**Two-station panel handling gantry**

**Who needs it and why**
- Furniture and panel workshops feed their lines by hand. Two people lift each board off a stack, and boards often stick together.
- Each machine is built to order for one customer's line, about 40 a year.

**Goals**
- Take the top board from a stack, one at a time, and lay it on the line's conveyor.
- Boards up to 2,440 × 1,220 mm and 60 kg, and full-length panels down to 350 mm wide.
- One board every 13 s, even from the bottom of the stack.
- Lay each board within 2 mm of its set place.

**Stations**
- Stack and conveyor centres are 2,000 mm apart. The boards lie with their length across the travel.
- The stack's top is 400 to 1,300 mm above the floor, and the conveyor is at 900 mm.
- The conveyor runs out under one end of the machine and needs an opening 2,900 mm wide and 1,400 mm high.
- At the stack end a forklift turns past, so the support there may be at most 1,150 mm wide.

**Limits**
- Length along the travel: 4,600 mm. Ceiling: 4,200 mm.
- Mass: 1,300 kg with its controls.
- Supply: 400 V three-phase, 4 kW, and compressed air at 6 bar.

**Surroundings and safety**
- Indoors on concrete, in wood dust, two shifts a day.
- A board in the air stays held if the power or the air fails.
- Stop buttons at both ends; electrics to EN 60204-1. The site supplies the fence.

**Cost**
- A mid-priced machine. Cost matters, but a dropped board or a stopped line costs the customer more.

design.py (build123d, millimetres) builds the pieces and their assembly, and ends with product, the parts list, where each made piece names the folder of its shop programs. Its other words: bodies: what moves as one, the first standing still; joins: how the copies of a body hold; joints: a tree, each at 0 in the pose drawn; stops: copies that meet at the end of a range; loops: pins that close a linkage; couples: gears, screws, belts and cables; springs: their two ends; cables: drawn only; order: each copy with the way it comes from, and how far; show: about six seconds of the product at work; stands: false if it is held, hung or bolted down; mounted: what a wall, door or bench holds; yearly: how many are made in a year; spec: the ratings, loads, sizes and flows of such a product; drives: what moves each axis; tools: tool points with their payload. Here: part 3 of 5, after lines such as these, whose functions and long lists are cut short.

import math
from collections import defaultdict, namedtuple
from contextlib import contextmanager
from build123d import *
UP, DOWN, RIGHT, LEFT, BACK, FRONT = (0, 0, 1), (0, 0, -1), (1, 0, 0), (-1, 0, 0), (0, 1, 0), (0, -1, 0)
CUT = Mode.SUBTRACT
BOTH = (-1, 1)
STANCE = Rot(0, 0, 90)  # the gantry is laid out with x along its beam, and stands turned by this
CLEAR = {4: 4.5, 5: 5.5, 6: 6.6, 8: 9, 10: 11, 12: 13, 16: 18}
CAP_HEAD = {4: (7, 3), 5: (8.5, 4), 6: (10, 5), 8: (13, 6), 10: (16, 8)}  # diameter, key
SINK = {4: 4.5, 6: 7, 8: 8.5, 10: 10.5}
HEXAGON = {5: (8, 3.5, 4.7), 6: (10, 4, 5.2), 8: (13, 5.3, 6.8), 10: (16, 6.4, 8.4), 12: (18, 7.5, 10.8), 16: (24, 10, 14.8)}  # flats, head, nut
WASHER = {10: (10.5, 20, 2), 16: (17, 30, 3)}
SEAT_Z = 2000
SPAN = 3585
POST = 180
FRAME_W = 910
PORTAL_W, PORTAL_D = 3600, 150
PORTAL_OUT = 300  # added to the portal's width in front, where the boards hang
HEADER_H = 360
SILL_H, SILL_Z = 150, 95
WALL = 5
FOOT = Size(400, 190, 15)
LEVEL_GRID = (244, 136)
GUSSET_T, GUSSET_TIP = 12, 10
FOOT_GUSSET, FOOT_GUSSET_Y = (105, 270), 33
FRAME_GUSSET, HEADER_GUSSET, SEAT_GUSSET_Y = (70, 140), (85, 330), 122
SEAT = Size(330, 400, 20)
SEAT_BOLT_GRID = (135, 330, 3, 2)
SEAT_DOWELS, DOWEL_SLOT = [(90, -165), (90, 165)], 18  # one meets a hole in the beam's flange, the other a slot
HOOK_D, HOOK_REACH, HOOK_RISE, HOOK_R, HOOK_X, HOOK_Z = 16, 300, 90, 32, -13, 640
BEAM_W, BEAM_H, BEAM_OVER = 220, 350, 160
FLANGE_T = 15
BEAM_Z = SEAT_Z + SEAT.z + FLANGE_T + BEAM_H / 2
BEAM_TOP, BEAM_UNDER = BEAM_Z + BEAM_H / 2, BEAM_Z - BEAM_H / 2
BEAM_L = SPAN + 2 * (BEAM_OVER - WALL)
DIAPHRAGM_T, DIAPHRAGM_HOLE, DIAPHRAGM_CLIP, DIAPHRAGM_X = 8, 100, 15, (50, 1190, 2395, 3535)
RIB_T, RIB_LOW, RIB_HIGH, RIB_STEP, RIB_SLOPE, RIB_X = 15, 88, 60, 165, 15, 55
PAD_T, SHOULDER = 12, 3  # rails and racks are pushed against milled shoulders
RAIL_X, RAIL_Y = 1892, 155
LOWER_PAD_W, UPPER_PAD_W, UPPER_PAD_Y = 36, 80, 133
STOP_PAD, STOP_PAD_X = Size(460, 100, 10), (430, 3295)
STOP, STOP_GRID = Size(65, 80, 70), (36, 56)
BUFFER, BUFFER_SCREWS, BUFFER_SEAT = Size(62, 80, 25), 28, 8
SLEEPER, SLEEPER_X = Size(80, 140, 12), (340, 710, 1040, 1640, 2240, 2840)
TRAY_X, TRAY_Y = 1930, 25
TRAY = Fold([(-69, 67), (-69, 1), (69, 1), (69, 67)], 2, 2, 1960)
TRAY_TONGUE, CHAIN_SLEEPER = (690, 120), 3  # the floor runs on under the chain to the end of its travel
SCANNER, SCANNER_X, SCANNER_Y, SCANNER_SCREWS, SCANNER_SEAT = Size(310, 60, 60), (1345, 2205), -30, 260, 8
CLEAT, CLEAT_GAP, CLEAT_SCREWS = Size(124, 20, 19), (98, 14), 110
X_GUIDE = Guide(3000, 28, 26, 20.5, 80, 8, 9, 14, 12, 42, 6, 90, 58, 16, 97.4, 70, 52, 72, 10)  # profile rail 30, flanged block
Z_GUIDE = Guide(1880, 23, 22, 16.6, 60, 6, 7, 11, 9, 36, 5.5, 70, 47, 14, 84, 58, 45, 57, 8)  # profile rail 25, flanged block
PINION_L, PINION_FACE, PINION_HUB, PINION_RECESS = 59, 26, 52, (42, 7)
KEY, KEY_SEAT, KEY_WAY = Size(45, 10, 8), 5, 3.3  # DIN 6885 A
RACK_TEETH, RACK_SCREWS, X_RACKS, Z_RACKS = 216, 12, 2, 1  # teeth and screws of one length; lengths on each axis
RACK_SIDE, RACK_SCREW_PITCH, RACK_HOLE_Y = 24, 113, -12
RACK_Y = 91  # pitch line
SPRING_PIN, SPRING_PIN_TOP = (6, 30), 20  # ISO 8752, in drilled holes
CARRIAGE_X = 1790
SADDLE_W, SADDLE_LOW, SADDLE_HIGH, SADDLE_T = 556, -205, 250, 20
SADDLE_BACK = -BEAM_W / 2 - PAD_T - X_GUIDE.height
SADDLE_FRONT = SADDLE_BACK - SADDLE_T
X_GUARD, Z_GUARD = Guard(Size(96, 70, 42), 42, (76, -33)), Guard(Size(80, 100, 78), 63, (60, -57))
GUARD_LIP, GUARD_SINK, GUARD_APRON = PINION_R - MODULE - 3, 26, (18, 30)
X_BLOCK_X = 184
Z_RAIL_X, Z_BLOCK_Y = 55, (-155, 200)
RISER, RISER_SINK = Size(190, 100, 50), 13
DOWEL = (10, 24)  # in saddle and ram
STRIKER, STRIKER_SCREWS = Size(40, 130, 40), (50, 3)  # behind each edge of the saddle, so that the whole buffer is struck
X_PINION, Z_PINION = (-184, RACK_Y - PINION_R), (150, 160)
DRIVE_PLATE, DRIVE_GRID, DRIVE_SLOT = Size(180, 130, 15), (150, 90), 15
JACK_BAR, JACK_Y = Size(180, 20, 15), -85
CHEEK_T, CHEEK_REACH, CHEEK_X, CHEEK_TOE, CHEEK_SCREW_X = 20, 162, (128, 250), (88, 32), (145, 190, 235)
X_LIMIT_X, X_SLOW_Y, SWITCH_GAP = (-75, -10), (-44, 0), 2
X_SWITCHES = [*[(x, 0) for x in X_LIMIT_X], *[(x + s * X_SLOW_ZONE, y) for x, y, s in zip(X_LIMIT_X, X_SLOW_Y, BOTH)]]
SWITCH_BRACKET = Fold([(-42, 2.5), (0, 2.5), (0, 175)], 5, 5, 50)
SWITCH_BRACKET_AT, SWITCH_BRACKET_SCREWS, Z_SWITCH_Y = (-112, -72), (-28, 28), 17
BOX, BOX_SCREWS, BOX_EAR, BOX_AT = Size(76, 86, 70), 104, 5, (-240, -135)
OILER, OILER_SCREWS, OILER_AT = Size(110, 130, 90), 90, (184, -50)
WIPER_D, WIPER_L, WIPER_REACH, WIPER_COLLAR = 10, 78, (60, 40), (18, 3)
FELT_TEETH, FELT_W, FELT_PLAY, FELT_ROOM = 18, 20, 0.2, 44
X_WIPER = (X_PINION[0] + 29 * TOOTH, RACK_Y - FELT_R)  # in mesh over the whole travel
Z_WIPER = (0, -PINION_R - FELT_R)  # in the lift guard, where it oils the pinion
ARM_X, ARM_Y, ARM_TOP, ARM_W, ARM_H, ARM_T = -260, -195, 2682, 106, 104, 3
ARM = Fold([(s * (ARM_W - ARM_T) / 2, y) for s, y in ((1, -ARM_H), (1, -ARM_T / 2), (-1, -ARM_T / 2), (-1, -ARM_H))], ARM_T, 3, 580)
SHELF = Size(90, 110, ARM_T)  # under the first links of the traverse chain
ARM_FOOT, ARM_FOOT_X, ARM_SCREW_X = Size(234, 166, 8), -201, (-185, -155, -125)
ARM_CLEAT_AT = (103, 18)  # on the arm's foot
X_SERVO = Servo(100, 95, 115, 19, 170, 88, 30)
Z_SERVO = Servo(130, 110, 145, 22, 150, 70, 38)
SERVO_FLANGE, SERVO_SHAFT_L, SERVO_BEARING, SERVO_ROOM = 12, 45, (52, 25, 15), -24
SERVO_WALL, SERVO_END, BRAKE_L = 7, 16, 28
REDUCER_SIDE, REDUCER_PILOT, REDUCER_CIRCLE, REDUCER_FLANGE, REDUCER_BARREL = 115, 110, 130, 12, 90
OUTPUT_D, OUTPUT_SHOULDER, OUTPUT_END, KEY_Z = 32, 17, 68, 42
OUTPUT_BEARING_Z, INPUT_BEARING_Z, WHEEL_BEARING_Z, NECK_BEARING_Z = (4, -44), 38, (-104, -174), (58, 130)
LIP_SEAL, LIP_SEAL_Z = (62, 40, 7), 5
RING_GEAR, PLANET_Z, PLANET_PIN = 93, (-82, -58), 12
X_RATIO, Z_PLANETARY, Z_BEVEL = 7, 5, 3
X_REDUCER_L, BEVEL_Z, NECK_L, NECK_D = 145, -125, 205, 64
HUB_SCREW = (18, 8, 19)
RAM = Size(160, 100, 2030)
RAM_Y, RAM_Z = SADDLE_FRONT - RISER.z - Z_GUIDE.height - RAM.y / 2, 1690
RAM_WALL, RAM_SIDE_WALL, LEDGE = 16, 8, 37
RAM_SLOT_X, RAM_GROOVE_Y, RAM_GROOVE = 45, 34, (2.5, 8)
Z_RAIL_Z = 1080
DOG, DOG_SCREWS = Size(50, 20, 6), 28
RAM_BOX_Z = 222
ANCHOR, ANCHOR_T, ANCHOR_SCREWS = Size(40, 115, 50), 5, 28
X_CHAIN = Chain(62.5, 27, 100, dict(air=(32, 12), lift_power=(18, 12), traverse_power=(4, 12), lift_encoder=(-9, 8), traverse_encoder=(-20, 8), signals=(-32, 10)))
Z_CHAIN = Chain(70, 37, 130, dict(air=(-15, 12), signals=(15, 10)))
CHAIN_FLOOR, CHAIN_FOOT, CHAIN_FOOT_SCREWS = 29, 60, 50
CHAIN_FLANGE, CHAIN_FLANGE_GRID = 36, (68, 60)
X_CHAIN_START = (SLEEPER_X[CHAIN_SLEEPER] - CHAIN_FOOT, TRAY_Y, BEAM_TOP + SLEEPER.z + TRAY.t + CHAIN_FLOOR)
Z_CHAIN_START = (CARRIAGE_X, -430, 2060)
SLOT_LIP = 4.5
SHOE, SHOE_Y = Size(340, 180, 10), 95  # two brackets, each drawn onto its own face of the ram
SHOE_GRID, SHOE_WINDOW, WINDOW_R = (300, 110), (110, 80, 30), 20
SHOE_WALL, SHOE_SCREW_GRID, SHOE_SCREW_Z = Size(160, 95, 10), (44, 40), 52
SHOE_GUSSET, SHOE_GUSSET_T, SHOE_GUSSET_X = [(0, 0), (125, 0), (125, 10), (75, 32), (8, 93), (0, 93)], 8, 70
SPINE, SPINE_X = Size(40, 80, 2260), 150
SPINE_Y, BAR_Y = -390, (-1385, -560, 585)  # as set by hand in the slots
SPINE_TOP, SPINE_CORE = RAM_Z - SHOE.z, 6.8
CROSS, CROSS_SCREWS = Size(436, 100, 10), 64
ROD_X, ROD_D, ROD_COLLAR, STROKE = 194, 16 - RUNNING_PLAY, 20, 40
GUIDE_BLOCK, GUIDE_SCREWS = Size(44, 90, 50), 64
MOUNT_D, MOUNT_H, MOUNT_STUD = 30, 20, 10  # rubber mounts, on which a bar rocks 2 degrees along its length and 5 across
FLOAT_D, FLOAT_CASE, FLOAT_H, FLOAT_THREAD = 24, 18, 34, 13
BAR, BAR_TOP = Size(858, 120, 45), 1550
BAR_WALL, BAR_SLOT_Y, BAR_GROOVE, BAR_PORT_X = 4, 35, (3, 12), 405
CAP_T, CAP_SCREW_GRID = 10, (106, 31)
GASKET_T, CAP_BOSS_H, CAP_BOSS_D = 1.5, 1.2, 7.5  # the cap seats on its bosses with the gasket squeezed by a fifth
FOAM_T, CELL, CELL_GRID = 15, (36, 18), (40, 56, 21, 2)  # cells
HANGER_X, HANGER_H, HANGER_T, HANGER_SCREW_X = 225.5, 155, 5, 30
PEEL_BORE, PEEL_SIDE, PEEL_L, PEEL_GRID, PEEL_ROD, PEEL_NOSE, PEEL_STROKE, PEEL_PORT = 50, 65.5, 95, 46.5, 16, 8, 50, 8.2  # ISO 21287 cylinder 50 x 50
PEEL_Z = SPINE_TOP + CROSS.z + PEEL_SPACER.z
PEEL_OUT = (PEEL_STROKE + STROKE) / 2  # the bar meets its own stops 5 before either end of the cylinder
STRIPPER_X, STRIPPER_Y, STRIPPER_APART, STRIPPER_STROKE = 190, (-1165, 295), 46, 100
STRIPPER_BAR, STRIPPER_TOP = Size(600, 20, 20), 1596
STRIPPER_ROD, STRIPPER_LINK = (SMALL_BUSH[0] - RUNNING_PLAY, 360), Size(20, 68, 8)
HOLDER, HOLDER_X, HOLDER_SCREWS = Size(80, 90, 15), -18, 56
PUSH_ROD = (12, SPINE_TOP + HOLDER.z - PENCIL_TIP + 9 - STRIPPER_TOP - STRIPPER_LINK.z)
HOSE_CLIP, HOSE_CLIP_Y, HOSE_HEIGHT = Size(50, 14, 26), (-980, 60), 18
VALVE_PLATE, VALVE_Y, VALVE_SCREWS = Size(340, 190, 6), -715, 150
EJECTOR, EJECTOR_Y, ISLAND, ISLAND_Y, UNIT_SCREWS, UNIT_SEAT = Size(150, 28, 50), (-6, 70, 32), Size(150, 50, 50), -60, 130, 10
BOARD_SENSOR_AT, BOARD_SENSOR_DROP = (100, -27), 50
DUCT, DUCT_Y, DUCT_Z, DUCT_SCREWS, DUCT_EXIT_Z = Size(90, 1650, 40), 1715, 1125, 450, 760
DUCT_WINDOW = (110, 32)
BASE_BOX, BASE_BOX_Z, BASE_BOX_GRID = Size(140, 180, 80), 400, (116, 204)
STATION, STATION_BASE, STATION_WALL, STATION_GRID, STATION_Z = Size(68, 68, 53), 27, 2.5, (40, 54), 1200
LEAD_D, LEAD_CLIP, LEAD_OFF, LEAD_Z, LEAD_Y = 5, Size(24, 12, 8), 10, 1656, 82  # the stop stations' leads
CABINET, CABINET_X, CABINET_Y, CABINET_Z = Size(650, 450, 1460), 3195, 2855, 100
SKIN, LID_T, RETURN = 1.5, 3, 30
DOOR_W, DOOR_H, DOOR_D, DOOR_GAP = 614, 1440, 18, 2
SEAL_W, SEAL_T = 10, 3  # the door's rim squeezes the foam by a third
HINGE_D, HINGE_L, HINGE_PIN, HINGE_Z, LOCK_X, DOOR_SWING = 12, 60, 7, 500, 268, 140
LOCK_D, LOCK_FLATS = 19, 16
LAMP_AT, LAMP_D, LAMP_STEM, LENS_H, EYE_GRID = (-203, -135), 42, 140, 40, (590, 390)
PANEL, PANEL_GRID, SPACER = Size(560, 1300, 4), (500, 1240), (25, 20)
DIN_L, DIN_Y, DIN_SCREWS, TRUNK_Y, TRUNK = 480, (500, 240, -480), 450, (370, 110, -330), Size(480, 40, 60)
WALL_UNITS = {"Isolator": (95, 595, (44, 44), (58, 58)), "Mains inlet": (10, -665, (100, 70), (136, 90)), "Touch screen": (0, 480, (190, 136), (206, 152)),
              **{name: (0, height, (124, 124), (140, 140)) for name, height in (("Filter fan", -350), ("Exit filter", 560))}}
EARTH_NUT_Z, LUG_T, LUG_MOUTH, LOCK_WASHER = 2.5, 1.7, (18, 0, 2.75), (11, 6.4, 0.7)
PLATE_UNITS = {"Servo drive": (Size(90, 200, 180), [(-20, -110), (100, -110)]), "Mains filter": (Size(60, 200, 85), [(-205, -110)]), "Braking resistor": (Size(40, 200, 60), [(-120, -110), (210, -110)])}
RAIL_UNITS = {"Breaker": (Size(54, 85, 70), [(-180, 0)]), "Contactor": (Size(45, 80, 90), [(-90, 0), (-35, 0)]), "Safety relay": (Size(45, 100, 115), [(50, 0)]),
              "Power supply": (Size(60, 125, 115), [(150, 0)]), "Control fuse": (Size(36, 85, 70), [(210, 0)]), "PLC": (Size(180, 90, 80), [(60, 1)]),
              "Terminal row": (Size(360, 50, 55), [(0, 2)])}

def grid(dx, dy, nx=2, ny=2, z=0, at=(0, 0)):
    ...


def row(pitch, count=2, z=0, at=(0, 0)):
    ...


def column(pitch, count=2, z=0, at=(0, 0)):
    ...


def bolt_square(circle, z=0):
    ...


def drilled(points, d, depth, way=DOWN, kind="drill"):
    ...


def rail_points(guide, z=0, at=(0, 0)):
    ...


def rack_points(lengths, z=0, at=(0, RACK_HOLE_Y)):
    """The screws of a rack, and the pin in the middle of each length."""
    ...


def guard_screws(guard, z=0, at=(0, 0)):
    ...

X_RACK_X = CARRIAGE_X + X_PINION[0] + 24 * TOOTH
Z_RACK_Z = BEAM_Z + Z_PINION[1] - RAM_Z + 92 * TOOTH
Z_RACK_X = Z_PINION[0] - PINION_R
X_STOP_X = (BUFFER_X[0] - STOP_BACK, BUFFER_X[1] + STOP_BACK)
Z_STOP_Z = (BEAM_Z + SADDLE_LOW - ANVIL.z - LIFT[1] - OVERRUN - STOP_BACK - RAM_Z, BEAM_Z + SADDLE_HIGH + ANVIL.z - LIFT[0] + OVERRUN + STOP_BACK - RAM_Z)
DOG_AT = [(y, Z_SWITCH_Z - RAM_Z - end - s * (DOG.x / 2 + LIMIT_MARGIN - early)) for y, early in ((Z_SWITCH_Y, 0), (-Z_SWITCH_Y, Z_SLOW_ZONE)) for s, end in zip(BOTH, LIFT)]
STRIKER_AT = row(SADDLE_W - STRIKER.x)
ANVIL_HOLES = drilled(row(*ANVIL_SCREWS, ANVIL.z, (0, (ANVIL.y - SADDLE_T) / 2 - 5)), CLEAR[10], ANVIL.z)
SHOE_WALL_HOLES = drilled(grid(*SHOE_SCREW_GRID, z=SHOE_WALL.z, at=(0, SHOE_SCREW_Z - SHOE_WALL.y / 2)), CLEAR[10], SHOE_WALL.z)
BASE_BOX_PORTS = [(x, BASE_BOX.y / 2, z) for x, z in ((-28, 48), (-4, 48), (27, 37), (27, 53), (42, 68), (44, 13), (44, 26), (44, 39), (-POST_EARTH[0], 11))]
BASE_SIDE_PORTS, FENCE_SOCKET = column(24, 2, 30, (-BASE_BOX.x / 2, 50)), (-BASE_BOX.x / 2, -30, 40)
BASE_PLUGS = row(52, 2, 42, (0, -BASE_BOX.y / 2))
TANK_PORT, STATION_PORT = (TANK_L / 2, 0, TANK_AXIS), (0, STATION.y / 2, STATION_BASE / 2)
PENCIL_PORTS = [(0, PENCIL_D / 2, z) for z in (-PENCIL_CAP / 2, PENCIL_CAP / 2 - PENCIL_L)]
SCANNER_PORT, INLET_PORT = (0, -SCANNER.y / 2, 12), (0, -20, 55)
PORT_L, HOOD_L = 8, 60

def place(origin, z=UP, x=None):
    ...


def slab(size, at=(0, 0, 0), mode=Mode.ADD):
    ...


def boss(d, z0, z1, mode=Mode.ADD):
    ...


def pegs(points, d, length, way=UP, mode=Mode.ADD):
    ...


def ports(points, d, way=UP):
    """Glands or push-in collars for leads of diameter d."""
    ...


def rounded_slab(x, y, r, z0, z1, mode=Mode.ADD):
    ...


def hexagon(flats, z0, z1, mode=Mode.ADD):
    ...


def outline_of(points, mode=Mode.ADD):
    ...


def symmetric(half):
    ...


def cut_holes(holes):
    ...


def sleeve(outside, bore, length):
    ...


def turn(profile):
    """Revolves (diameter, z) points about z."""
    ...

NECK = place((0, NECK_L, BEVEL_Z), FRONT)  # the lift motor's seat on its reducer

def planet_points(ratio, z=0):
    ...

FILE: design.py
def make_base_connector_box():
    with BuildPart() as box:
        rounded_slab(BASE_BOX.x, BASE_BOX.y, 3, 0, BASE_BOX.z)
        rounded_slab(BASE_BOX_GRID[0] + 20, BASE_BOX_GRID[1] + 20, 4, 0, BOX_EAR)
        rounded_slab(BASE_BOX.x - 6, BASE_BOX.y - 6, 2, 3, BASE_BOX.z - 3, CUT)
        for point, d in zip(BASE_BOX_PORTS, (12, 12, 8, 8, 10, 5, 5, 5, 5)):
            ports([point], d, BACK)
        ports(BASE_SIDE_PORTS, LEAD_D, LEFT)
        pegs([FENCE_SOCKET], 26, 22, LEFT)  # keyed M23 socket, 12 poles
        pegs([Vector(FENCE_SOCKET) + Vector(LEFT) * 6], 20, 16, LEFT, CUT)
        for x, y, z in BASE_PLUGS:
            slab((44, HOOD_L, 64), (x, y - HOOD_L / 2, z - 32))  # keyed heavy-duty plug
            ports([(x, y - HOOD_L, z)], 20, FRONT)
        pegs(grid(*BASE_BOX_GRID), CLEAR[5], BOX_EAR, UP, CUT)
    return box.part


def make_station_base():
    with BuildPart() as base:
        rounded_slab(STATION.x, STATION.y, 5, 0, STATION_BASE)
        rounded_slab(STATION.x - 2 * STATION_WALL, STATION.y - 2 * STATION_WALL, 3, STATION_WALL, STATION_BASE, CUT)
        slab((20, 36, 22), (0, 0, STATION_WALL))  # two contact blocks
        ports([STATION_PORT], LEAD_D, BACK)
        pegs(grid(*STATION_GRID), CLEAR[4], STATION_WALL, UP, CUT)
    return base.part


def make_station_lid():
    with BuildPart() as lid:
        rounded_slab(STATION.x, STATION.y, 5, STATION_BASE, STATION.z)
        fillet(lid.edges().group_by(Axis.Z)[-1], 2)
        rounded_slab(STATION.x - 2 * STATION_WALL, STATION.y - 2 * STATION_WALL, 3, STATION_BASE, STATION.z - STATION_WALL, CUT)
        pegs(grid(STATION.x - 13, STATION.y - 13, z=STATION.z), 6, 1.5, DOWN, CUT)  # captive screws
        boss(22, STATION_BASE, STATION.z, CUT)
    return lid.part


def make_station_button():
    return make_stop_button(20)


def make_lead_clip():
    with BuildPart() as clip:
        slab(LEAD_CLIP, (LEAD_OFF / 2, 0, 0))
        slab((LEAD_D + 1, LEAD_CLIP.y, LEAD_D + 1), (LEAD_OFF, 0, 0), CUT)
        boss(CLEAR[4], 0, LEAD_CLIP.z, CUT)
    return clip.part


def make_cable_cleat():
    with BuildPart() as cleat:
        slab(CLEAT)
        slab((CLEAT_GAP[0], CLEAT.y, CLEAT_GAP[1]), mode=CUT)
        pegs(row(CLEAT_SCREWS), CLEAR[5], CLEAT.z, UP, CUT)
    return cleat.part


def make_cable_duct():
    with BuildPart() as duct:
        slab(DUCT)
        slab((DUCT.x - 4, DUCT.y, DUCT.z - 4), (0, 0, 2), CUT)
        slab((10, *DUCT_WINDOW), (-DUCT.x / 2, DUCT_EXIT_Z - DUCT_Z, (DUCT.z - DUCT_WINDOW[1]) / 2), CUT)
        pegs(column(DUCT_SCREWS, 3), CLEAR[5], 2, UP, CUT)
        pegs(column(DUCT_SCREWS, 3, DUCT.z), 12, 2, DOWN, CUT)
    return duct.part


def make_duct_grommet():
    x, y = DUCT_WINDOW
    with BuildPart() as grommet:
        for lip, z, thick in ((3, 0, 2), (0, -2, 2), (0.7, -3.5, 1.5)):
            slab((x + 2 * lip, y + 2 * lip, thick), (0, 0, z))
        rounded_slab(x - 4, y - 4, 3, -4, 2, CUT)
    return grommet.part


def make_earth_stud():
    with BuildPart() as stud:
        turn([(0, 0), (7.5, 0), (7.5, 0.75), (7, 1), (5.34, 1), (5.34, 2), (6, 2), (6, 15.4), (4.8, 16), (0, 16)])
    return stud.part


def make_toothed_washer():
    return sleeve(*LOCK_WASHER)


def make_earth_lug():
    with BuildPart() as lug:
        boss(10, 0, LUG_T)
        slab((5, 10, LUG_T), (2.5, 0, 0))
        slab((7, 4, LUG_T), (8.5, 0, 0))
        with BuildSketch(Plane(place(LUG_MOUTH, LEFT))):
            RectangleRounded(5.5, 5.5, 2.5)  # barrel
        extrude(amount=8)
        pegs([LUG_MOUTH], 3.8, 7, LEFT, CUT)
        boss(6.4, 0, LUG_T, CUT)
    return lug.part


# ---- Bought: on and in the cabinet
def bezel_holes(name):
    return drilled(grid(*WALL_UNITS[name][3]), 4, 8, UP)


def make_isolator():
    with BuildPart() as switch:
        boss(95, 0, 12)
        slab((16, 76, 22), (0, 0, 12))  # handle
        slab((42, 42, 60), (0, 0, -60))
        cut_holes(bezel_holes("Isolator"))
    return switch.part


def make_mains_inlet():
    with BuildPart() as inlet:
        rounded_slab(156, 110, 6, 0, 12)
        rounded_slab(98, 68, 3, -30, 0)
        slab((64, 70, 70), (0, 15, 12))  # plug hood
        ports([INLET_PORT], 18, FRONT)
        cut_holes(bezel_holes("Mains inlet"))
    return inlet.part


def make_air_filter(name, depth):
    with BuildPart() as unit:
        rounded_slab(156, 156, 6, 0, 12)
        rounded_slab(122, 122, 3, -depth, 0)
        boss(114, -depth, 6, CUT)
        if name == "Filter fan":
            boss(45, 5 - depth, 6)  # motor
        with GridLocations(0, 12, 1, 9):
            slab((110, 6, 6), (0, 0, 6), CUT)  # louvres
        cut_holes(bezel_holes(name))
    return unit.part


def make_door_seal():
    with BuildPart() as seal:
        with BuildSketch():
            for s, mode in ((1, Mode.ADD), (-1, CUT)):
                Rectangle(DOOR_W - SKIN + s * SEAL_W, DOOR_H - SKIN + s * SEAL_W, mode=mode)
            with Locations(*column(2 * HINGE_Z, at=(-(DOOR_W + HINGE_D + 1) / 2, 0))):
                Rectangle(HINGE_D, 2 * HINGE_L, mode=CUT)
        extrude(amount=SEAL_T)
    return seal.part


def make_touch_screen():
    with BuildPart() as screen:
        rounded_slab(222, 168, 6, 0, 10)
        rounded_slab(188, 134, 3, -32, 0)
        slab((155, 88, 1), (0, 0, 9), CUT)
        cut_holes(bezel_holes("Touch screen"))
    return screen.part


def make_stop_button(depth=47):
    with BuildPart() as button:
        turn([(0, -depth), (21, -depth), (21, -13), (22, -13), (22, 0), (29.5, 0), (29.5, 11), (18, 11), (18, 20), (40, 20), (40, 39), (0, 39)])
        fillet(button.edges().group_by(Axis.Z)[-1], 9)
    return button.part


def make_reset_button():
    with BuildPart() as button:
        turn([(0, -47), (21, -47), (21, -13), (22, -13), (22, 0), (29.5, 0), (29.5, 11), (24, 11), (24, 10), (0, 10)])
    return button.part


def make_lamp_stem():
    with BuildPart() as stem:
        turn([(6, -16), (12, -16), (12, 0), (40, 0), (40, 8), (22, 40), (14, 44), (14, LAMP_STEM - 40), (LAMP_D, LAMP_STEM - 25), (LAMP_D, LAMP_STEM), (6, LAMP_STEM)])
    return stem.part


def make_lens():
    with BuildPart() as lens:
        boss(LAMP_D, 0, LENS_H)
        chamfer(lens.edges().group_by(Axis.Z)[-1], 1)
        boss(LAMP_D - 6, 0, LENS_H - 3, CUT)
    return lens.part


def make_eye_bolt():  # DIN 580 M8
    with BuildPart() as bolt:
        boss(8, -13, 0)
        boss(20, 0, 6)
        with Locations(place((0, 0, 19), FRONT)):
            Torus(14, 4)
    return bolt.part


def make_gland():
    with BuildPart() as gland:
        boss(32, -12, 0)
        hexagon(36, 0, 24)
        boss(20.4, -12, 24, CUT)
    return gland.part


def make_hinge_half(side):
    with BuildPart() as half:
        boss(HINGE_D, *sorted((0, side * HINGE_L / 2)))
        fillet(half.edges().filter_by(GeomType.CIRCLE).sort_by(Axis.Z)[-1 if side > 0 else 0], 4.3)
        if side < 0:
            slab((9, HINGE_D / 2, 25), (-1.5, -HINGE_D / 4, -25))  # weld face
            boss(HINGE_PIN, 0, 22)
        else:
            slab((HINGE_D / 2, 9, 25), (HINGE_D / 4, 1.5, 0))
            boss(HINGE_PIN + 0.2, 0, 23, CUT)
    return half.part


def make_lock_barrel():
    with BuildPart() as barrel:
        turn([(12.2, -16), (LOCK_D, -16), (LOCK_D, 0), (24, 0), (22, 3), (12.2, 3)])
        with GridLocations(LOCK_FLATS + 4, 0, 2, 1):
            slab((4, LOCK_D, 16), (0, 0, -16), CUT)
    return barrel.part


def make_lock_cam():
    behind = -DOOR_D - DOOR_GAP - SKIN
    with BuildPart() as cam:
        boss(12, behind, 3)
        slab((48, 14, 2), (16, 0, behind - 2))
        slab((2, 8, 8), (0, 0, -5), CUT)  # keyway
    return cam.part


def make_din_rail():  # EN 60715 top hat 35 x 7.5
    with BuildPart() as rail:
        with BuildSketch(Plane.YZ):
            outline_of(symmetric([(13.5, 0), (13.5, 6.5), (17.5, 6.5), (17.5, 7.5), (12.5, 7.5), (12.5, 1)]))
        extrude(amount=DIN_L / 2, both=True)
        pegs(row(DIN_SCREWS), CLEAR[4], 1, UP, CUT)
    return rail.part


def make_wire_duct():
    with BuildPart() as duct:
        slab(TRUNK)
        slab((TRUNK.x, TRUNK.y - 4, TRUNK.z), (0, 0, 2), CUT)
        with GridLocations(20, 0, 23, 1):
            slab((10, TRUNK.y, TRUNK.z), (0, 0, 12), CUT)
        pegs(row(DIN_SCREWS), CLEAR[4], 2, UP, CUT)
    return duct.part


def make_rail_unit(name):
    size = RAIL_UNITS[name][0]
    with BuildPart() as unit:
        slab((size.x, size.y, size.z * 0.7), (0, 0, 4))
        slab((size.x, size.y * 0.55, size.z), (0, 0, 4))
        slab((size.x, 33.6, 3.5), (0, 0, 4), CUT)
        slab((size.x, 35, 1), (0, 0, 6.5), CUT)  # clips behind the rail's lips
        pegs(grid(14, size.y * 0.78, max(int(size.x // 15), 2), 2, 4 + size.z * 0.7), 6, 6, DOWN, CUT)  # terminal screws
    return unit.part


def make_plate_unit(name):
    size = PLATE_UNITS[name][0]
    with BuildPart() as unit:
        slab(size)
        slab((size.x, size.y + 32, BOX_EAR))
        with GridLocations(8, 0, int(size.x // 8) - 1, 1):
            slab((4, size.y, 14), (0, 0, 6), CUT)  # heat sink
        with GridLocations(0, size.y / 4, 1, 3):
            slab((size.x / 3, size.y / 6, 8), (0, 0, size.z))  # plugs
        pegs(column(size.y + 16), CLEAR[4], BOX_EAR, UP, CUT)
    return unit.part


# ---- Bought: fasteners
def make_spine_cap():
    with BuildPart() as cap:
        rounded_slab(SPINE.x, SPINE.y, 3, 0, 4)
        pegs(column(SPINE.y / 2), SPINE_CORE + 0.08, 10, DOWN)
    return cap.part


def make_slot_nut(d):
    with BuildPart() as nut:
        with BuildSketch(Plane.YZ.offset(-8)):
            outline_of(symmetric([(4.35, -6.4), (6.75, -4), (6.75, 0), (3.9, 0), (3.9, 1.2)]))
        extrude(amount=22)
        pegs([(11.6, 0, -6.4)], 3, 1.3, DOWN)  # sprung ball
        boss(d, -7, 2, CUT)
    return nut.part


def shank(d, length):
    return [(0, -length), (d - 1.2, -length), (d, 0.6 - length)]


def make_cap_screw(d, length):
    head, key = CAP_HEAD[d]
    with BuildPart() as screw:
        turn([*shank(d, length), (d, 0), (head, 0), (head, d), (0, d)])
        hexagon(key, 0.45 * d, d, CUT)
    return screw.part


def make_button_screw(d, length):
    with BuildPart() as screw:
        turn([*shank(d, length), (d, 0), (1.9 * d, 0), (1.72 * d, 0.22 * d), (0.8 * d, 0.55 * d), (0, 0.55 * d)])
        hexagon(0.6 * d, 0.15 * d, d, CUT)
    return screw.part

def make_flat_screw(d, length):
    with BuildPart() as screw:
        turn([*shank(d, length), (d, -0.62 * d), (2.24 * d, 0), (0, 0)])
        hexagon(0.625 * d, -0.44 * d, 0, CUT)
    return screw.part


def make_hex_bolt(d, length):
    with BuildPart() as bolt:
        turn([*shank(d, length), (d, 0), (0, 0)])
        hexagon(HEXAGON[d][0], 0, HEXAGON[d][1])
    return bolt.part


def make_nut(d, flats=None, height=None):
    with BuildPart() as nut:
        hexagon(flats or HEXAGON[d][0], 0, height or HEXAGON[d][2])
        Hole(d / 2)
    return nut.part


def make_washer(d):
    bore, outside, thick = WASHER[d]
    return sleeve(outside, bore, thick)


def make_spring_pin():  # as driven in; free, it is 0.4 to 0.7 wider than its hole
    d, length = SPRING_PIN
    with BuildPart() as pin:
        turn([(d - 2.4, 0), (d - 1.2, 0), (d, -1.3), (d, 1.3 - length), (d - 1.2, -length), (d - 2.4, -length)])
        slab((0.72, d, length), (0, -d / 2, -length), CUT)
    return pin.part


def make_dowel(d, length):
    with BuildPart() as dowel:
        boss(d, 0, length)
        chamfer(dowel.edges().filter_by(GeomType.CIRCLE), d / 10)
    return dowel.part


# ---- Where each copy stands, what it moves with, how it is joined and when it goes in
AT, BODIES, JOINS, ORDER = defaultdict(list), {"frame": []}, [], []
BENCH, MOVING = [ORDER], ["frame"]


def spot(frame, point=(0, 0, 0)):
    return tuple(round(v, 3) for v in (frame * Pos(*point)).position)


def heading(frame, way=UP):
    return tuple(round(v, 6) for v in (frame * Pos(*way)).position - frame.position)


def stood(point):
    """A point or direction of the layout, as the gantry stands."""
    return heading(STANCE, tuple(point))


def spread(frame, points, way=UP):
    return [frame * place(p, way) for p in points]


def on_edge(origin, x, y, thickness):
    """The place of a plate with its own x and y along those given, and its middle plane through origin."""
    return place(origin, tuple(Vector(x).cross(Vector(y))), x) * Pos(0, 0, -thickness / 2)


@contextmanager
def body(name):
    MOVING.append(name)
    yield
    MOVING.pop()


@contextmanager
def group(name, way, travel, *onward):
    BENCH.append([])
    yield
    steps = BENCH.pop()
    BENCH[-1].append({"group": name, "steps": steps})
    step(["@" + name], way, travel, *onward)


def enter(name, at, moves_with=None):
    AT[name].append(at)
    label = f"{name}-{len(AT[name])}"
    BODIES.setdefault(moves_with or MOVING[-1], []).append(label)
    return label


def step(labels, way, travel, *onward):
    BENCH[-1].append({"put": labels, **({"path": [stood(move) for move in (Vector(way) * travel, *onward)]} if onward else {"from": stood(way), "travel": travel})})
    return labels


def put(name, *places, way=UP, travel=100):
    """Fits copies of a piece; each comes from way in its own coordinates."""
    labels, batches = [enter(name, at) for at in places], defaultdict(list)
    for label, at in zip(labels, places):
        batches[heading(at, way)].append(label)
    for side, batch in batches.items():
        step(batch, side, travel)
    return labels


def screws(name, frame, points, way=UP):
    """Screws and studs that ride on an axis or hold a rail, rack or stop go in with medium threadlocker."""
    return put(name, *spread(frame, points, way))


def join(kind, labels, *others):
    JOINS.extend([label, other, kind] for label in labels for other in others)
    return labels


def weld_leg(name, x, y, depth):
    """MAG fillet welds, as on both supports and the beam."""
    foot = put("Foot plate", Pos(x, y, 0), way=DOWN)
    post = join("weld", put(name, Pos(x, y, FOOT.z)), *foot)
    gussets = [on_edge((x + s * depth / 2, y + k * FOOT_GUSSET_Y, FOOT.z), (s, 0, 0), UP, GUSSET_T) for s in BOTH for k in BOTH]
    join("weld", put("Foot gusset", *gussets, way=RIGHT, travel=150), *foot, *post)
    return post[0]


def weld_seat(name, x, depth, member):
    seat = join("weld", put("Seat plate", Pos(x, 0, SEAT_Z)), member)
    gussets = [on_edge((x + s * depth / 2, k * SEAT_GUSSET_Y, SEAT_Z), (s, 0, 0), DOWN, GUSSET_T) for s in BOTH for k in BOTH]
    join("weld", put(name, *gussets, way=RIGHT, travel=150), *seat, member)


def fit_jacks(x, *places):
    jacks = [p for y in places for p in grid(*LEVEL_GRID, at=(x, y))]
    screws("Nut M12", Pos(0, 0, FOOT.z), jacks)
    screws("Hex bolt M12x60", Pos(0, 0, 60), jacks)


def fit_supports():
    """Both seats are levelled into one plane on the jack screws; the anchors are tightened once the beam is on."""
    frame_y, portal_y, header_z = (FRAME_W - POST) / 2, ((POST - PORTAL_W) / 2 - PORTAL_OUT, (PORTAL_W - POST) / 2), SEAT_Z - HEADER_H / 2
    with group("narrow frame", UP, 100):
        posts = [weld_leg(name, 0, s * frame_y, POST) for name, s in zip(("Frame post", "Button post"), BOTH)]
        for s, post in zip(BOTH, posts):
            join("weld", put("Post cap", Pos(0, s * frame_y, SEAT_Z - WALL)), post)
        for name, z in (("Frame sill", SILL_Z), ("Frame tie", SEAT_Z - POST / 2)):
            join("weld", put(name, place((0, FRAME_W / 2 - POST, z), FRONT), way=RIGHT, travel=300), *posts)
        weld_seat("Frame gusset", 0, POST, "Frame tie-1")
        fit_jacks(0, -frame_y, frame_y)
    with group("portal", UP, 100):
        posts = [weld_leg(name, SPAN, y, PORTAL_D) for name, y in zip(("Front post", "Rear post"), portal_y)]
        header = join("weld", put("Header", place((SPAN, PORTAL_W / 2 - WALL, header_z), FRONT), way=BACK), *posts)
        join("weld", put("Header cap", *[place((SPAN, y + s * (POST / 2 - WALL), header_z), (0, s, 0)) for s, y in zip(BOTH, portal_y)]), *header)
        weld_seat("Header gusset", SPAN, PORTAL_D, *header)
        join("weld", put("Hose hook", Pos(SPAN + HOOK_X, PORTAL_W / 2, HOOK_Z), way=BACK), posts[1])
        fit_jacks(SPAN, *portal_y)


ON_BEAM = place((0, -BEAM_W / 2, BEAM_Z), FRONT)
ON_SADDLE = place((CARRIAGE_X, SADDLE_FRONT, BEAM_Z), FRONT)
ON_RAM = Pos(CARRIAGE_X, RAM_Y, RAM_Z)
ON_SPINES = Pos(CARRIAGE_X, 0, SPINE_TOP)
ON_VALVE_PLATE = ON_SPINES * Pos(0, VALVE_Y, VALVE_PLATE.z)
IN_CABINET = Pos(CABINET_X, CABINET_Y, CABINET_Z + CABINET.z / 2)
ON_DOOR = IN_CABINET * Pos(0, CABINET.y / 2 + DOOR_GAP + DOOR_D, 0)
ON_PANEL = IN_CABINET * place((0, SKIN + SPACER[1] + PANEL.z - CABINET.y / 2, 0), BACK, LEFT)


def fit_rack(name, lengths, at, screw):
    """Screwed against its shoulder, with a gauge rack across a joint; the pins are drilled through and driven last."""
    rack = put(name, at)
    screws(screw, at, rack_points(lengths, RACK_SIDE - SINK[6])[0])
    join("press", put("Spring pin", *[at * place(p, UP, BACK) for p in rack_points(lengths, SPRING_PIN_TOP)[1]]), *rack)


def fit_stop(at, screw):
    face = at * place((STOP.x / 2, 0, STOP.z / 2), RIGHT, DOWN)
    with group(f"end stop {len(AT['Buffer']) + 1}", heading(at), 100):
        put("Stop block", at)
        put("Buffer", face)
        screws("Cap screw M6x20", face, column(BUFFER_SCREWS, z=BUFFER_SEAT))
    screws(screw, at, grid(*STOP_GRID, z=STOP.z))


def fit_beam():
    seats = [Pos(x, 0, SEAT_Z + SEAT.z) for x in (0, SPAN)]
    for seat, label in zip(seats, ("Seat plate-1", "Seat plate-2")):
        join("press", put("Dowel 12x30", *spread(seat, [(*p, -FLANGE_T) for p in SEAT_DOWELS])), label)
    with group("beam", UP, 100):
        channel = put("Beam channel", ON_BEAM * place((SPAN / 2, 0, 0), RIGHT, BACK), way=BACK)
        join("weld", put("Diaphragm", *[on_edge((x, 0, BEAM_Z), BACK, UP, DIAPHRAGM_T) for x in DIAPHRAGM_X], way=RIGHT, travel=250), *channel)
        back = join("weld", put("Beam back", ON_BEAM * Pos(SPAN / 2, 0, -BEAM_W), way=DOWN), *channel)
        join("weld", put("Beam end", *[place(((SPAN + s * BEAM_L) / 2, 0, BEAM_Z), (s, 0, 0)) for s in BOTH]), *channel, *back)
        for end, seat in zip(BOTH, seats):
            flange = join("weld", put("Beam flange", seat, way=DOWN), *channel, *back)
            for s, wall in zip(BOTH, channel + back):
                join("weld", put("Beam rib", seat * on_edge((end * RIB_X, s * BEAM_W / 2, FLANGE_T), (0, s, 0), UP, RIB_T), way=RIGHT), wall, *flange)
        for name, x, y in (("Upper pad", RAIL_X, UPPER_PAD_Y), ("Lower pad", RAIL_X, -RAIL_Y), ("Left stop pad", STOP_PAD_X[0], 0), ("Right stop pad", STOP_PAD_X[1], 0)):
            join("weld", put(name, ON_BEAM * Pos(x, y)), *channel)
        join("weld", put("Sleeper", *[Pos(x, TRAY_Y, BEAM_TOP) for x in SLEEPER_X]), *channel)
    for seat in seats:
        screws("Washer 16", seat, grid(*SEAT_BOLT_GRID, FLANGE_T))
        heads = grid(*SEAT_BOLT_GRID, FLANGE_T + WASHER[16][2])
        screws("Hex bolt M16x35", seat, [p for p in heads if not p[0]])
        screws("Hex bolt M16x60", seat, [p for p in heads if p[0]])
    fit_rack("Traverse rack", X_RACKS, ON_BEAM * place((X_RACK_X, RACK_Y, PAD_T), UP, LEFT), "Cap screw M6x25")
    for s in BOTH:
        rail = ON_BEAM * Pos(RAIL_X, s * RAIL_Y, PAD_T)
        put("Traverse rail", rail)
        screws("Cap screw M8x25", rail, rail_points(X_GUIDE, X_GUIDE.rail_h - X_GUIDE.sink))
        for side in BOTH[::-1]:  # grease nipples outward
            x = CARRIAGE_X - RAIL_X + side * X_BLOCK_X
            step([enter("Traverse block", rail * place((x, 0, 0), UP, (side, 0, 0)), "carriage")], LEFT, x + X_GUIDE.length / 2 + X_GUIDE.over)
    for x, facing in zip(X_STOP_X, (RIGHT, LEFT)):
        fit_stop(ON_BEAM * place((x, 0, STOP_PAD.z), UP, facing), "Cap screw M10x80")
    put("Chain tray", place((TRAY_X, TRAY_Y, BEAM_TOP + SLEEPER.z), RIGHT), way=BACK)
    screws("Button screw M5x12", Pos(0, TRAY_Y, BEAM_TOP + SLEEPER.z), [p for x in SLEEPER_X if x != SLEEPER_X[CHAIN_SLEEPER] for p in column(CHAIN_FOOT_SCREWS, 2, TRAY.t, (x, 0))])
    for x in SCANNER_X:
        scanner = place((x, SCANNER_Y, BEAM_UNDER), DOWN)
        put("Stack scanner", scanner)
        screws("Cap screw M5x16", scanner, row(SCANNER_SCREWS, z=SCANNER_SEAT))


def fit_wiper(axis, seat, reach, phase=0):
    """The felt pinion turns in mesh, with a tooth toward the seat's +y unless phase turns it on."""
    axle = seat * place((0, 0, -reach), UP, BACK)
    step([enter("Rack wiper", axle), enter("Wiper felt", axle * Rot(0, 0, phase), f"{axis} felt")], heading(seat, DOWN), 110)
    put("Nut M10", seat)


def fit_guard(name, shape, seat, screw):
    at = seat * place((0, 0, 0), DOWN, LEFT)
    if shape is Z_GUARD:
        with group("oiling guard", heading(at), 100):
            put(name, at)
            fit_wiper("lift", at * Pos(*Z_WIPER, shape.size.z), WIPER_REACH[1], 180 / FELT_TEETH)
    else:
        put(name, at)
    screws(screw, at, guard_screws(shape, shape.size.z - GUARD_SINK))


def fit_saddle():
    """The lift guide is set on the bench, with the saddle's back open: the left blocks against their ribs, then the right ones as the ram is run through."""
    levels = [Z_PINION[1] + s * DRIVE_GRID[0] / 2 for s in BOTH]
    with group("saddle", FRONT, 150):
        saddle = put("Saddle", ON_SADDLE * Pos(0, 0, -SADDLE_T))
        join("press", put("Dowel 10x24", *spread(ON_SADDLE, [p for y in Z_BLOCK_Y for p in row(2 * Z_RAIL_X, 2, -DOWEL[1] / 2, (0, y))])), *saddle)
        put("Riser", *[ON_SADDLE * Pos(0, y) for y in Z_BLOCK_Y])
        for at in spread(ON_SADDLE * Pos(0, 0, -SADDLE_T), STRIKER_AT, DOWN):
            put("Striker", at)
            screws("Cap screw M10x45", at, column(*STRIKER_SCREWS, STRIKER.z - SINK[10]))
        fit_guard("Traverse guard", X_GUARD, ON_SADDLE * Pos(*X_PINION, -SADDLE_T), "Cap screw M5x25")
        fit_wiper("traverse", ON_SADDLE * Pos(*X_WIPER), WIPER_REACH[0])
        screws("Limit switch", ON_BEAM, [(CARRIAGE_X + x, y, STOP_PAD.z + SWITCH_GAP) for x, y in X_SWITCHES])
        screws("Sensor nut", ON_SADDLE, [(*p, 0) for p in X_SWITCHES])
        with body("ram"):
            fit_ram()
        screws("Cap screw M8x70", ON_SADDLE, [p for s in BOTH for y in Z_BLOCK_Y for p in grid(Z_GUIDE.by, Z_GUIDE.bx, z=RISER_SINK - SADDLE_T, at=(s * Z_RAIL_X, y))], DOWN)
        put("Cheek", *[ON_SADDLE * on_edge((0, y, 0), RIGHT, UP, CHEEK_T) for y in levels], way=BACK)
        screws("Cap screw M10x30", ON_SADDLE, [(x, y, SINK[10] - SADDLE_T) for x in CHEEK_SCREW_X for y in levels], DOWN)
        for y, side, across in ((SADDLE_LOW, FRONT, LEFT), (SADDLE_HIGH, BACK, RIGHT)):
            anvil = ON_SADDLE * place((0, y, ANVIL_HOLES[0].at[1] - SADDLE_T / 2), side, across)
            put("Anvil", anvil)
            screws("Cap screw M10x30", anvil, [hole.at for hole in ANVIL_HOLES])
        with body("ram"):
            for z, facing in zip(Z_STOP_Z, (UP, DOWN)):
                fit_stop(ON_RAM * place((0, RAM.y / 2 + SHOULDER, z), BACK, facing), "Cap screw M10x90")
    screws("Cap screw M10x25", ON_SADDLE, [p for at in grid(2 * X_BLOCK_X, 2 * RAIL_Y) for p in grid(X_GUIDE.bx, X_GUIDE.by, z=-SINK[10], at=at)])


def slot_nuts(d, frame, points, along, travel):
    put(f"Slot nut M{d}", *[frame * place((x, y, -SLOT_LIP), UP, along) for x, y, _ in points], way=RIGHT, travel=travel)


def fit_junction_box(at):
    put("Junction box", at)
    screws("Cap screw M6x16", at, column(BOX_SCREWS, z=BOX_EAR))


def fit_ram():
    front = ON_RAM * place((0, -RAM.y / 2, 0), FRONT)
    anchor_z = Z_CHAIN_START[2] - CHAIN_FOOT - RAM_Z
    with group("ram", FRONT, 150):
        put("Ram", ON_RAM)
        for s in BOTH:
            rail = ON_RAM * place((s * Z_RAIL_X, RAM.y / 2, Z_RAIL_Z), BACK, UP)
            put("Lift rail", rail)
            screws("Cap screw M6x25", rail, rail_points(Z_GUIDE, Z_GUIDE.rail_h - Z_GUIDE.sink))
            for y in Z_BLOCK_Y:  # grease nipples away from the anvils
                block = ON_SADDLE * place((s * Z_RAIL_X, y, RISER.z + Z_GUIDE.height), DOWN, BACK if y < 0 else FRONT)
                step([enter("Lift block", block, "carriage")], UP, RAM_Z + RAM.z - BEAM_Z - y + Z_GUIDE.over)
        fit_rack("Lift rack", Z_RACKS, ON_RAM * place((Z_RACK_X, RAM.y / 2 - RAM_WALL, Z_RACK_Z), FRONT, DOWN), "Cap screw M6x30")
        for y, z in DOG_AT:
            dog = ON_RAM * place((-RAM.x / 2, y, z), LEFT, UP)
            put("Switch dog", dog)
            screws("Flat screw M4x12", dog, row(DOG_SCREWS, z=DOG.z))
        anchor_screws = column(ANCHOR_SCREWS, 2, ANCHOR_T, (RAM_SLOT_X, anchor_z))
        slot_nuts(6, front, anchor_screws + column(BOX_SCREWS, at=(-RAM_SLOT_X, RAM_BOX_Z)), FRONT, 400)
        put("Chain anchor", front * place((CHAIN_FLOOR, anchor_z, 0), FRONT), way=BACK)
        screws("Cap screw M6x16", front, anchor_screws)
        join("press", put("Dowel 10x24", *[ON_RAM * place((0, s * (RAM.y / 2 + SHOE_WALL.z - DOWEL[1]), SHOE_SCREW_Z), (0, s, 0)) for s in BOTH]), "Ram-1")
        fit_junction_box(front * Pos(-RAM_SLOT_X, RAM_BOX_Z))


def servo_parts(axis, servo, at):
    bearings = [at * Pos(0, 0, z) for z in (-6 - SERVO_BEARING[2], -servo.length)]
    return [*[enter(f"{axis} {part}", at) for part in ("motor frame", "stator", "encoder")], *[enter(f"{axis} motor bearing", b) for b in bearings],
            enter(f"{axis} brake", at * Pos(0, 0, SERVO_END - servo.length)), enter(f"{axis} rotor", at, f"{axis.lower()} rotor")]


def fit_drive(axis, seat):
    """Reducer, pinion and motor on their plate; the rack lies toward the seat's +y."""
    output_body, rotor_body = f"{axis.lower()} pinion", f"{axis.lower()} rotor"
    case = place(spot(seat, (0, 0, DRIVE_PLATE.z)), BACK, LEFT)
    output = place(spot(case), BACK, heading(seat, BACK))
    servo, ratio, motor = (X_SERVO, X_RATIO, case * Pos(0, 0, -X_REDUCER_L)) if axis == "Traverse" else (Z_SERVO, Z_PLANETARY, case * NECK)
    with group(f"{axis.lower()} drive", FRONT, 350):
        put("Drive plate", seat)
        reducer = [enter(f"{axis} reducer case", case), enter(f"{axis} lip seal", case * Pos(0, 0, LIP_SEAL_Z)), enter(f"{axis} planet carrier", output, output_body),
                   *[enter(f"{axis} reducer bearing", case * place((0, 0, z), way)) for z, way in zip(OUTPUT_BEARING_Z, (DOWN, UP))],
                   *[enter(f"{axis} planet", at, output_body) for at in spread(output, planet_points(ratio, PLANET_Z[0]))]]
        unit = servo_parts(axis, servo, motor)
        if axis == "Traverse":
            hub = enter("Sun shaft", motor, rotor_body)
            reducer += [hub, enter("Traverse reducer bearing", motor * Pos(0, 0, INPUT_BEARING_Z))]
        else:
            hub = enter("Bevel pinion", motor, rotor_body)
            bearings = [case * Pos(0, 0, z) for z in WHEEL_BEARING_Z] + [motor * Pos(0, 0, z) for z in NECK_BEARING_Z]
            reducer += [hub, enter("Bevel wheel", case, "lift bevel"), *[enter("Bevel bearing", at) for at in bearings]]
        step(reducer, FRONT, 100)
        screws("Cap screw M8x16", seat, bolt_square(REDUCER_CIRCLE, SINK[8]), DOWN)
        with body(output_body):
            put("Key", output * place((OUTPUT_D / 2 - KEY_SEAT, 0, KEY_Z), RIGHT, UP))
            put("Pinion", output * Pos(0, 0, OUTPUT_SHOULDER))
            put("End washer", output * Pos(0, 0, OUTPUT_SHOULDER + PINION_L - PINION_RECESS[1]))
            put("Flat screw M8x20", output * Pos(0, 0, OUTPUT_SHOULDER + PINION_L))
        if axis == "Lift":
            fit_guard("Lift guard", Z_GUARD, seat, "Cap screw M5x60")
        step(unit, heading(motor, DOWN), 100)
        screws("Cap screw M8x25", motor, bolt_square(servo.circle, -SERVO_FLANGE), DOWN)
        with body(rotor_body):
            screws("Cap screw M6x20", motor, [HUB_SCREW], BACK)
        join("clamp", [hub], f"{axis} rotor-1")
    with group(f"{axis.lower()} jack", FRONT, 400):
        put("Jack bar", seat * Pos(0, JACK_Y))
        screws("Nut M6", seat, [(0, JACK_Y - JACK_BAR.y / 2, JACK_BAR.z / 2)], FRONT)
        screws("Hex bolt M6x40", seat, [(0, -DRIVE_PLATE.y / 2 - 40, JACK_BAR.z / 2)], FRONT)
    screws("Cap screw M8x30", seat, row(DRIVE_GRID[0], 2, JACK_BAR.z, (0, JACK_Y)))
    screws("Washer 10", seat, grid(*DRIVE_GRID, z=DRIVE_PLATE.z))
    screws("Cap screw M10x35", seat, grid(*DRIVE_GRID, z=DRIVE_PLATE.z + WASHER[10][2]))


def fit_cleat(at):
    put("Cable cleat", at)
    screws("Cap screw M5x25", at, row(CLEAT_SCREWS, z=CLEAT.z))


def fit_carriage():
    fit_drive("Traverse", ON_SADDLE * Pos(*X_PINION))
    fit_drive("Lift", ON_SADDLE * place((*Z_PINION, CHEEK_REACH), UP, BACK))
    bracket = ON_SADDLE * place((*SWITCH_BRACKET_AT, 0), FRONT)
    put("Switch bracket", bracket, way=BACK, travel=400)
    screws("Cap screw M6x16", ON_SADDLE * Pos(*SWITCH_BRACKET_AT), column(SWITCH_BRACKET_SCREWS[1], 2, SWITCH_BRACKET.t, (SWITCH_BRACKET_SCREWS[0], 0)))
    eyes = bracket * Pos(0, SADDLE_FRONT - RAM_Y)
    put("Sensor nut", *spread(eyes, column(2 * Z_SWITCH_Y, at=(SWITCH_BRACKET.t / 2, 0)), RIGHT), way=BACK, travel=200)
    screws("Limit switch", eyes, column(2 * Z_SWITCH_Y, at=(-RAM.x / 2 - DOG.z - SWITCH_GAP - SWITCH_BRACKET_AT[0], 0)), LEFT)
    screws("Sensor nut", eyes, column(2 * Z_SWITCH_Y, at=(-SWITCH_BRACKET.t / 2, 0)), LEFT)
    fit_junction_box(ON_SADDLE * Pos(*BOX_AT))
    put("Lubricator", ON_SADDLE * Pos(*OILER_AT))
    screws("Cap screw M6x16", ON_SADDLE, row(OILER_SCREWS, 2, BOX_EAR, OILER_AT))
    top = Pos(CARRIAGE_X, SADDLE_BACK - SADDLE_T / 2, BEAM_Z + SADDLE_HIGH)
    with group("chain arm", UP, 100):
        foot = put("Arm foot", top * Pos(ARM_FOOT_X, 0))
        post = join("weld", put("Arm post", top * Pos(ARM_X, 0, ARM_FOOT.z)), *foot)
        arm = join("weld", put("Chain arm", place((CARRIAGE_X + ARM_X, ARM_Y, ARM_TOP), BACK, LEFT), way=BACK), *post)
        join("weld", put("Arm cap", *[place((CARRIAGE_X + ARM_X, ARM_Y + s * ARM.length / 2, ARM_TOP - ARM_H / 2), (0, s, 0)) for s in BOTH]), *arm)
        join("weld", put("Chain shelf", Pos(CARRIAGE_X + ARM_X + ARM_T - (ARM_W + SHELF.x) / 2, TRAY_Y, ARM_TOP - ARM_H - SHELF.z), way=DOWN), *arm)
    screws("Cap screw M10x25", top, [(x, 0, ARM_FOOT.z) for x in ARM_SCREW_X])
    fit_cleat(AT["Arm foot"][0] * place((*ARM_CLEAT_AT, ARM_FOOT.z), UP, BACK))


BARS, STRIPPERS = ("front peel", "float", "rear peel"), ("front stripper", "rear stripper")


def fit_suction_bar(name, y, end):
    """A cross plate with its guides, and its bar: the hangers carry it, the rods only guide it, through rubber. The end bars have a peel cylinder."""
    cross, top = ON_SPINES * Pos(0, y), Pos(CARRIAGE_X, y, BAR_TOP)
    with group(f"{name} guide", UP, 100):
        put("Cross plate", cross)
        for s in BOTH:
            with group(f"{name} block {(s + 3) // 2}", DOWN, 50):
                block = put("Guide block", cross * Pos(s * ROD_X, 0, -GUIDE_BLOCK.z))
                join("press", put("Guide bush", cross * Pos(s * ROD_X, 0), cross * place((s * ROD_X, 0, -GUIDE_BLOCK.z), DOWN)), *block)
        screws("Cap screw M6x20", cross, grid(2 * ROD_X, GUIDE_SCREWS, z=CROSS.z))
        if end:
            cylinder = place((CARRIAGE_X, y, PEEL_Z + PEEL_L), DOWN, (-end, 0, 0))
            put("Peel spacer", cross * Pos(0, 0, CROSS.z))
            step([enter("Peel cylinder", cylinder), enter("Peel piston", cylinder * Pos(0, 0, PEEL_OUT), name)], UP, 100)
            screws("Cap screw M8x35", cross, grid(PEEL_GRID, PEEL_GRID), DOWN)
            screws("Air fitting", cylinder, [(0, -PEEL_SIDE / 2, z) for z in (PEEL_PORT, PEEL_L - PEEL_PORT)], FRONT)
    screws("Cap screw M8x20", cross, grid(2 * SPINE_X, CROSS_SCREWS, z=CROSS.z))
    hanger_screws = grid(2 * (HANGER_X + HANGER_SCREW_X), 2 * BAR_SLOT_Y, z=HANGER_T)
    with body(name), group(f"{name} bar", DOWN, 200):
        bar = put("Suction bar", top * Pos(0, 0, -BAR.z))
        slot_nuts(6, top, hanger_screws, RIGHT, BAR.x)
        for s in BOTH:
            mouth = top * place((s * BAR.x / 2, 0, -BAR.z / 2), (s, 0, 0))
            put("Cap gasket", mouth)
            put("Bar cap", mouth * Pos(0, 0, CAP_BOSS_H))
            screws("Cap screw M4x16", mouth, grid(*CAP_SCREW_GRID, z=CAP_BOSS_H + CAP_T - SINK[4]))
        join("glue", put("Foam face", top * Pos(0, 0, -BAR.z - FOAM_T), way=DOWN), *bar)
        screws("Hose fitting", top, row(2 * BAR_PORT_X))
        screws("Bar mount", top, row(2 * ROD_X))
        screws("Hanger rod", top, row(2 * ROD_X, z=MOUNT_H))
        put("Hanger spring", *spread(top, row(2 * ROD_X)), travel=200)
        if end:
            put("Floating joint", top)
            put("Peel link", top * Pos(0, 0, FLOAT_H))
    screws("Stop ring", cross, row(2 * ROD_X, z=CROSS.z))
    with body(name):
        put("Hanger", *[top * place((s * HANGER_X, 0, 0), (0, -s, 0), (s, 0, 0)) for s in BOTH], way=BACK, travel=200)
        screws("Cap screw M6x16", top, hanger_screws)


def fit_stripper(name, y, end):
    seat, top = ON_SPINES * Pos(0, y, HOLDER.z), Pos(CARRIAGE_X, y, STRIPPER_TOP)
    rods, cylinders = (row(2 * STRIPPER_X, at=(0, side * STRIPPER_APART / 2)) for side in (end, -end))
    for s, rod, at in zip(BOTH, rods, [seat * place(p, DOWN, (end, 0, 0)) for p in cylinders]):
        holder = enter("Stripper holder", seat * on_edge((s * (STRIPPER_X + HOLDER_X), 0, -HOLDER.z / 2), (s, 0, 0), (0, -end, 0), HOLDER.z))
        step([holder], UP, 100)
        join("press", put("Stripper bush", seat * Pos(*rod)), holder)
        step([enter("Stripper cylinder", at), enter("Stripper piston", at, name)], UP, 150)
        put("Air elbow", *[place(spot(at, port), heading(at, BACK), aim) for port, aim in zip(PENCIL_PORTS, ((-s, 0, 0), DOWN))], travel=40)
    screws("Cap screw M8x25", seat, grid(2 * SPINE_X, HOLDER_SCREWS))
    with body(name):
        links = top * Pos(0, 0, STRIPPER_LINK.z)
        put("Nut M6", *spread(links * Pos(0, 0, PUSH_ROD[1]), cylinders), way=DOWN)
        put("Push rod", *spread(links, cylinders), way=DOWN)
        put("Stripper link", *spread(top, row(2 * STRIPPER_X)), way=DOWN)
        put("Stripper bar", top * Pos(0, -end * STRIPPER_APART / 2, -STRIPPER_BAR.z), way=DOWN)
        screws("Flat screw M6x40", top * Pos(0, 0, -STRIPPER_BAR.z), cylinders, DOWN)
        put("Stripper rod", *spread(links, rods), travel=250)
        screws("Cap screw M6x16", top, rods, DOWN)


def fit_gripper():
    soles = [ON_SPINES * place((0, RAM_Y + s * SHOE_Y, 0), UP, (s, 0, 0)) for s in BOTH]
    shoe_screws = [p for s in BOTH for p in grid(*SHOE_GRID, z=SHOE.z, at=(0, RAM_Y + s * SHOE_Y))]
    valve_screws = grid(2 * SPINE_X, VALVE_SCREWS, z=VALVE_PLATE.z, at=(0, VALVE_Y))
    others = [p for places, apart in ((BAR_Y, CROSS_SCREWS), (STRIPPER_Y, HOLDER_SCREWS)) for y in places for p in grid(2 * SPINE_X, apart, at=(0, y))]
    clips = [(s * SPINE_X, y, HOSE_CLIP.z) for y in HOSE_CLIP_Y for s in BOTH]
    walls = [ON_RAM * place((0, s * RAM.y / 2, SHOE_WALL.y / 2), (0, s, 0), (-s, 0, 0)) for s in BOTH]
    for side, at, under in zip(("front", "rear"), walls, soles):
        with group(f"{side} shoe", heading(at), 100):
            sole = put("Shoe plate", under)
            wall = join("weld", put("Shoe wall", at, way=BACK), *sole)
            gussets = [at * on_edge((s * SHOE_GUSSET_X, -SHOE_WALL.y / 2, SHOE_WALL.z), UP, BACK, SHOE_GUSSET_T) for s in BOTH]
            join("weld", put("Shoe gusset", *gussets, way=BACK), *wall, *sole)
        screws("Cap screw M10x25", at, [hole.at for hole in SHOE_WALL_HOLES])
    with group("suction frame", DOWN, 300):
        spines = spread(ON_SPINES, row(2 * SPINE_X, 2, -SPINE.y / 2, (0, SPINE_Y)), FRONT)
        labels = put("Spine", *spines)
        slot_nuts(8, ON_SPINES, shoe_screws + valve_screws + others + clips, BACK, SPINE.z)
        for spine, label in zip(spines, labels):
            join("press", put("Spine cap", *[spine * place((0, 0, s * SPINE.z / 2), (0, 0, s)) for s in BOTH]), label)
        for name, y, end in zip(BARS, BAR_Y, (-1, 0, 1)):
            fit_suction_bar(name, y, end)
        for name, y, end in zip(STRIPPERS, STRIPPER_Y, BOTH):
            fit_stripper(name, y, end)
        put("Hose clip", *[ON_SPINES * place((x, y, 0), UP, (-x, 0, 0)) for x, y, _ in clips])
        screws("Cap screw M8x35", ON_SPINES, clips)
        put("Valve plate", ON_SPINES * Pos(0, VALVE_Y))
        screws("Cap screw M8x16", ON_SPINES, valve_screws)
        put("Ejector", *[ON_VALVE_PLATE * Pos(0, y) for y in EJECTOR_Y])
        put("Valve island", ON_VALVE_PLATE * Pos(0, ISLAND_Y))
        screws("Cap screw M4x16", ON_VALVE_PLATE, [p for y in (*EJECTOR_Y, ISLAND_Y) for p in row(UNIT_SCREWS, 2, UNIT_SEAT, (0, y))])
        put("Board sensor", ON_VALVE_PLATE * Pos(*BOARD_SENSOR_AT, -BOARD_SENSOR_DROP))
        put("Sensor nut", ON_VALVE_PLATE * Pos(*BOARD_SENSOR_AT))
    screws("Cap screw M8x20", ON_SPINES, shoe_screws)


# A chain starts along its frame's x, turns through half a circle toward z and comes back; reach is where its far end stands along x
Run = namedtuple("Run", "chain frame reach first last")
RUNS = {"traverse": Run(X_CHAIN, place(X_CHAIN_START, UP, LEFT), X_CHAIN_START[0] - (CARRIAGE_X + ARM_X - ARM_W / 2 - CHAIN_FLANGE), "frame", "carriage"),
        "lift": Run(Z_CHAIN, place(Z_CHAIN_START, LEFT, UP), ARM_TOP + CHAIN_FLANGE - Z_CHAIN_START[2], "ram", "carriage")}


def chain_pose(axis, moved=0):
    """x, z and slope of each link and of the end flange, with the axis moved so far."""
    chain, reach = RUNS[axis].chain, RUNS[axis].reach - moved
    straight = (reach + chain.links * chain.pitch - math.pi * chain.radius) / 2

    def on_path(s):
        bend = min(max(s - straight, 0) / chain.radius, math.pi)
        return min(s, straight) + chain.radius * math.sin(bend) - max(s - straight - math.pi * chain.radius, 0), chain.radius * (1 - math.cos(bend))

    for _ in range(5):
        pins, s = [(0, 0)], 0
        for _ in range(chain.links):
            for _ in range(7):
                s += chain.pitch - math.dist(on_path(s), pins[-1])
            pins.append(on_path(s))
        straight += (reach - pins[-1][0]) / 2
    slopes = [math.degrees(math.atan2(abs(b[1] - a[1]), b[0] - a[0])) for a, b in zip(pins, pins[1:])]
    return [(*pin, slope) for pin, slope in zip(pins, slopes + [180])]


def link_places(axis):
    return [RUNS[axis].frame * Pos(x, 0, z) * Rot(0, -slope, 0) for x, z, slope in chain_pose(axis)]


def link_body(axis, k):
    run = RUNS[axis]
    return run.first if k < 0 else f"{axis} link {k + 1}" if k < run.chain.links else run.last
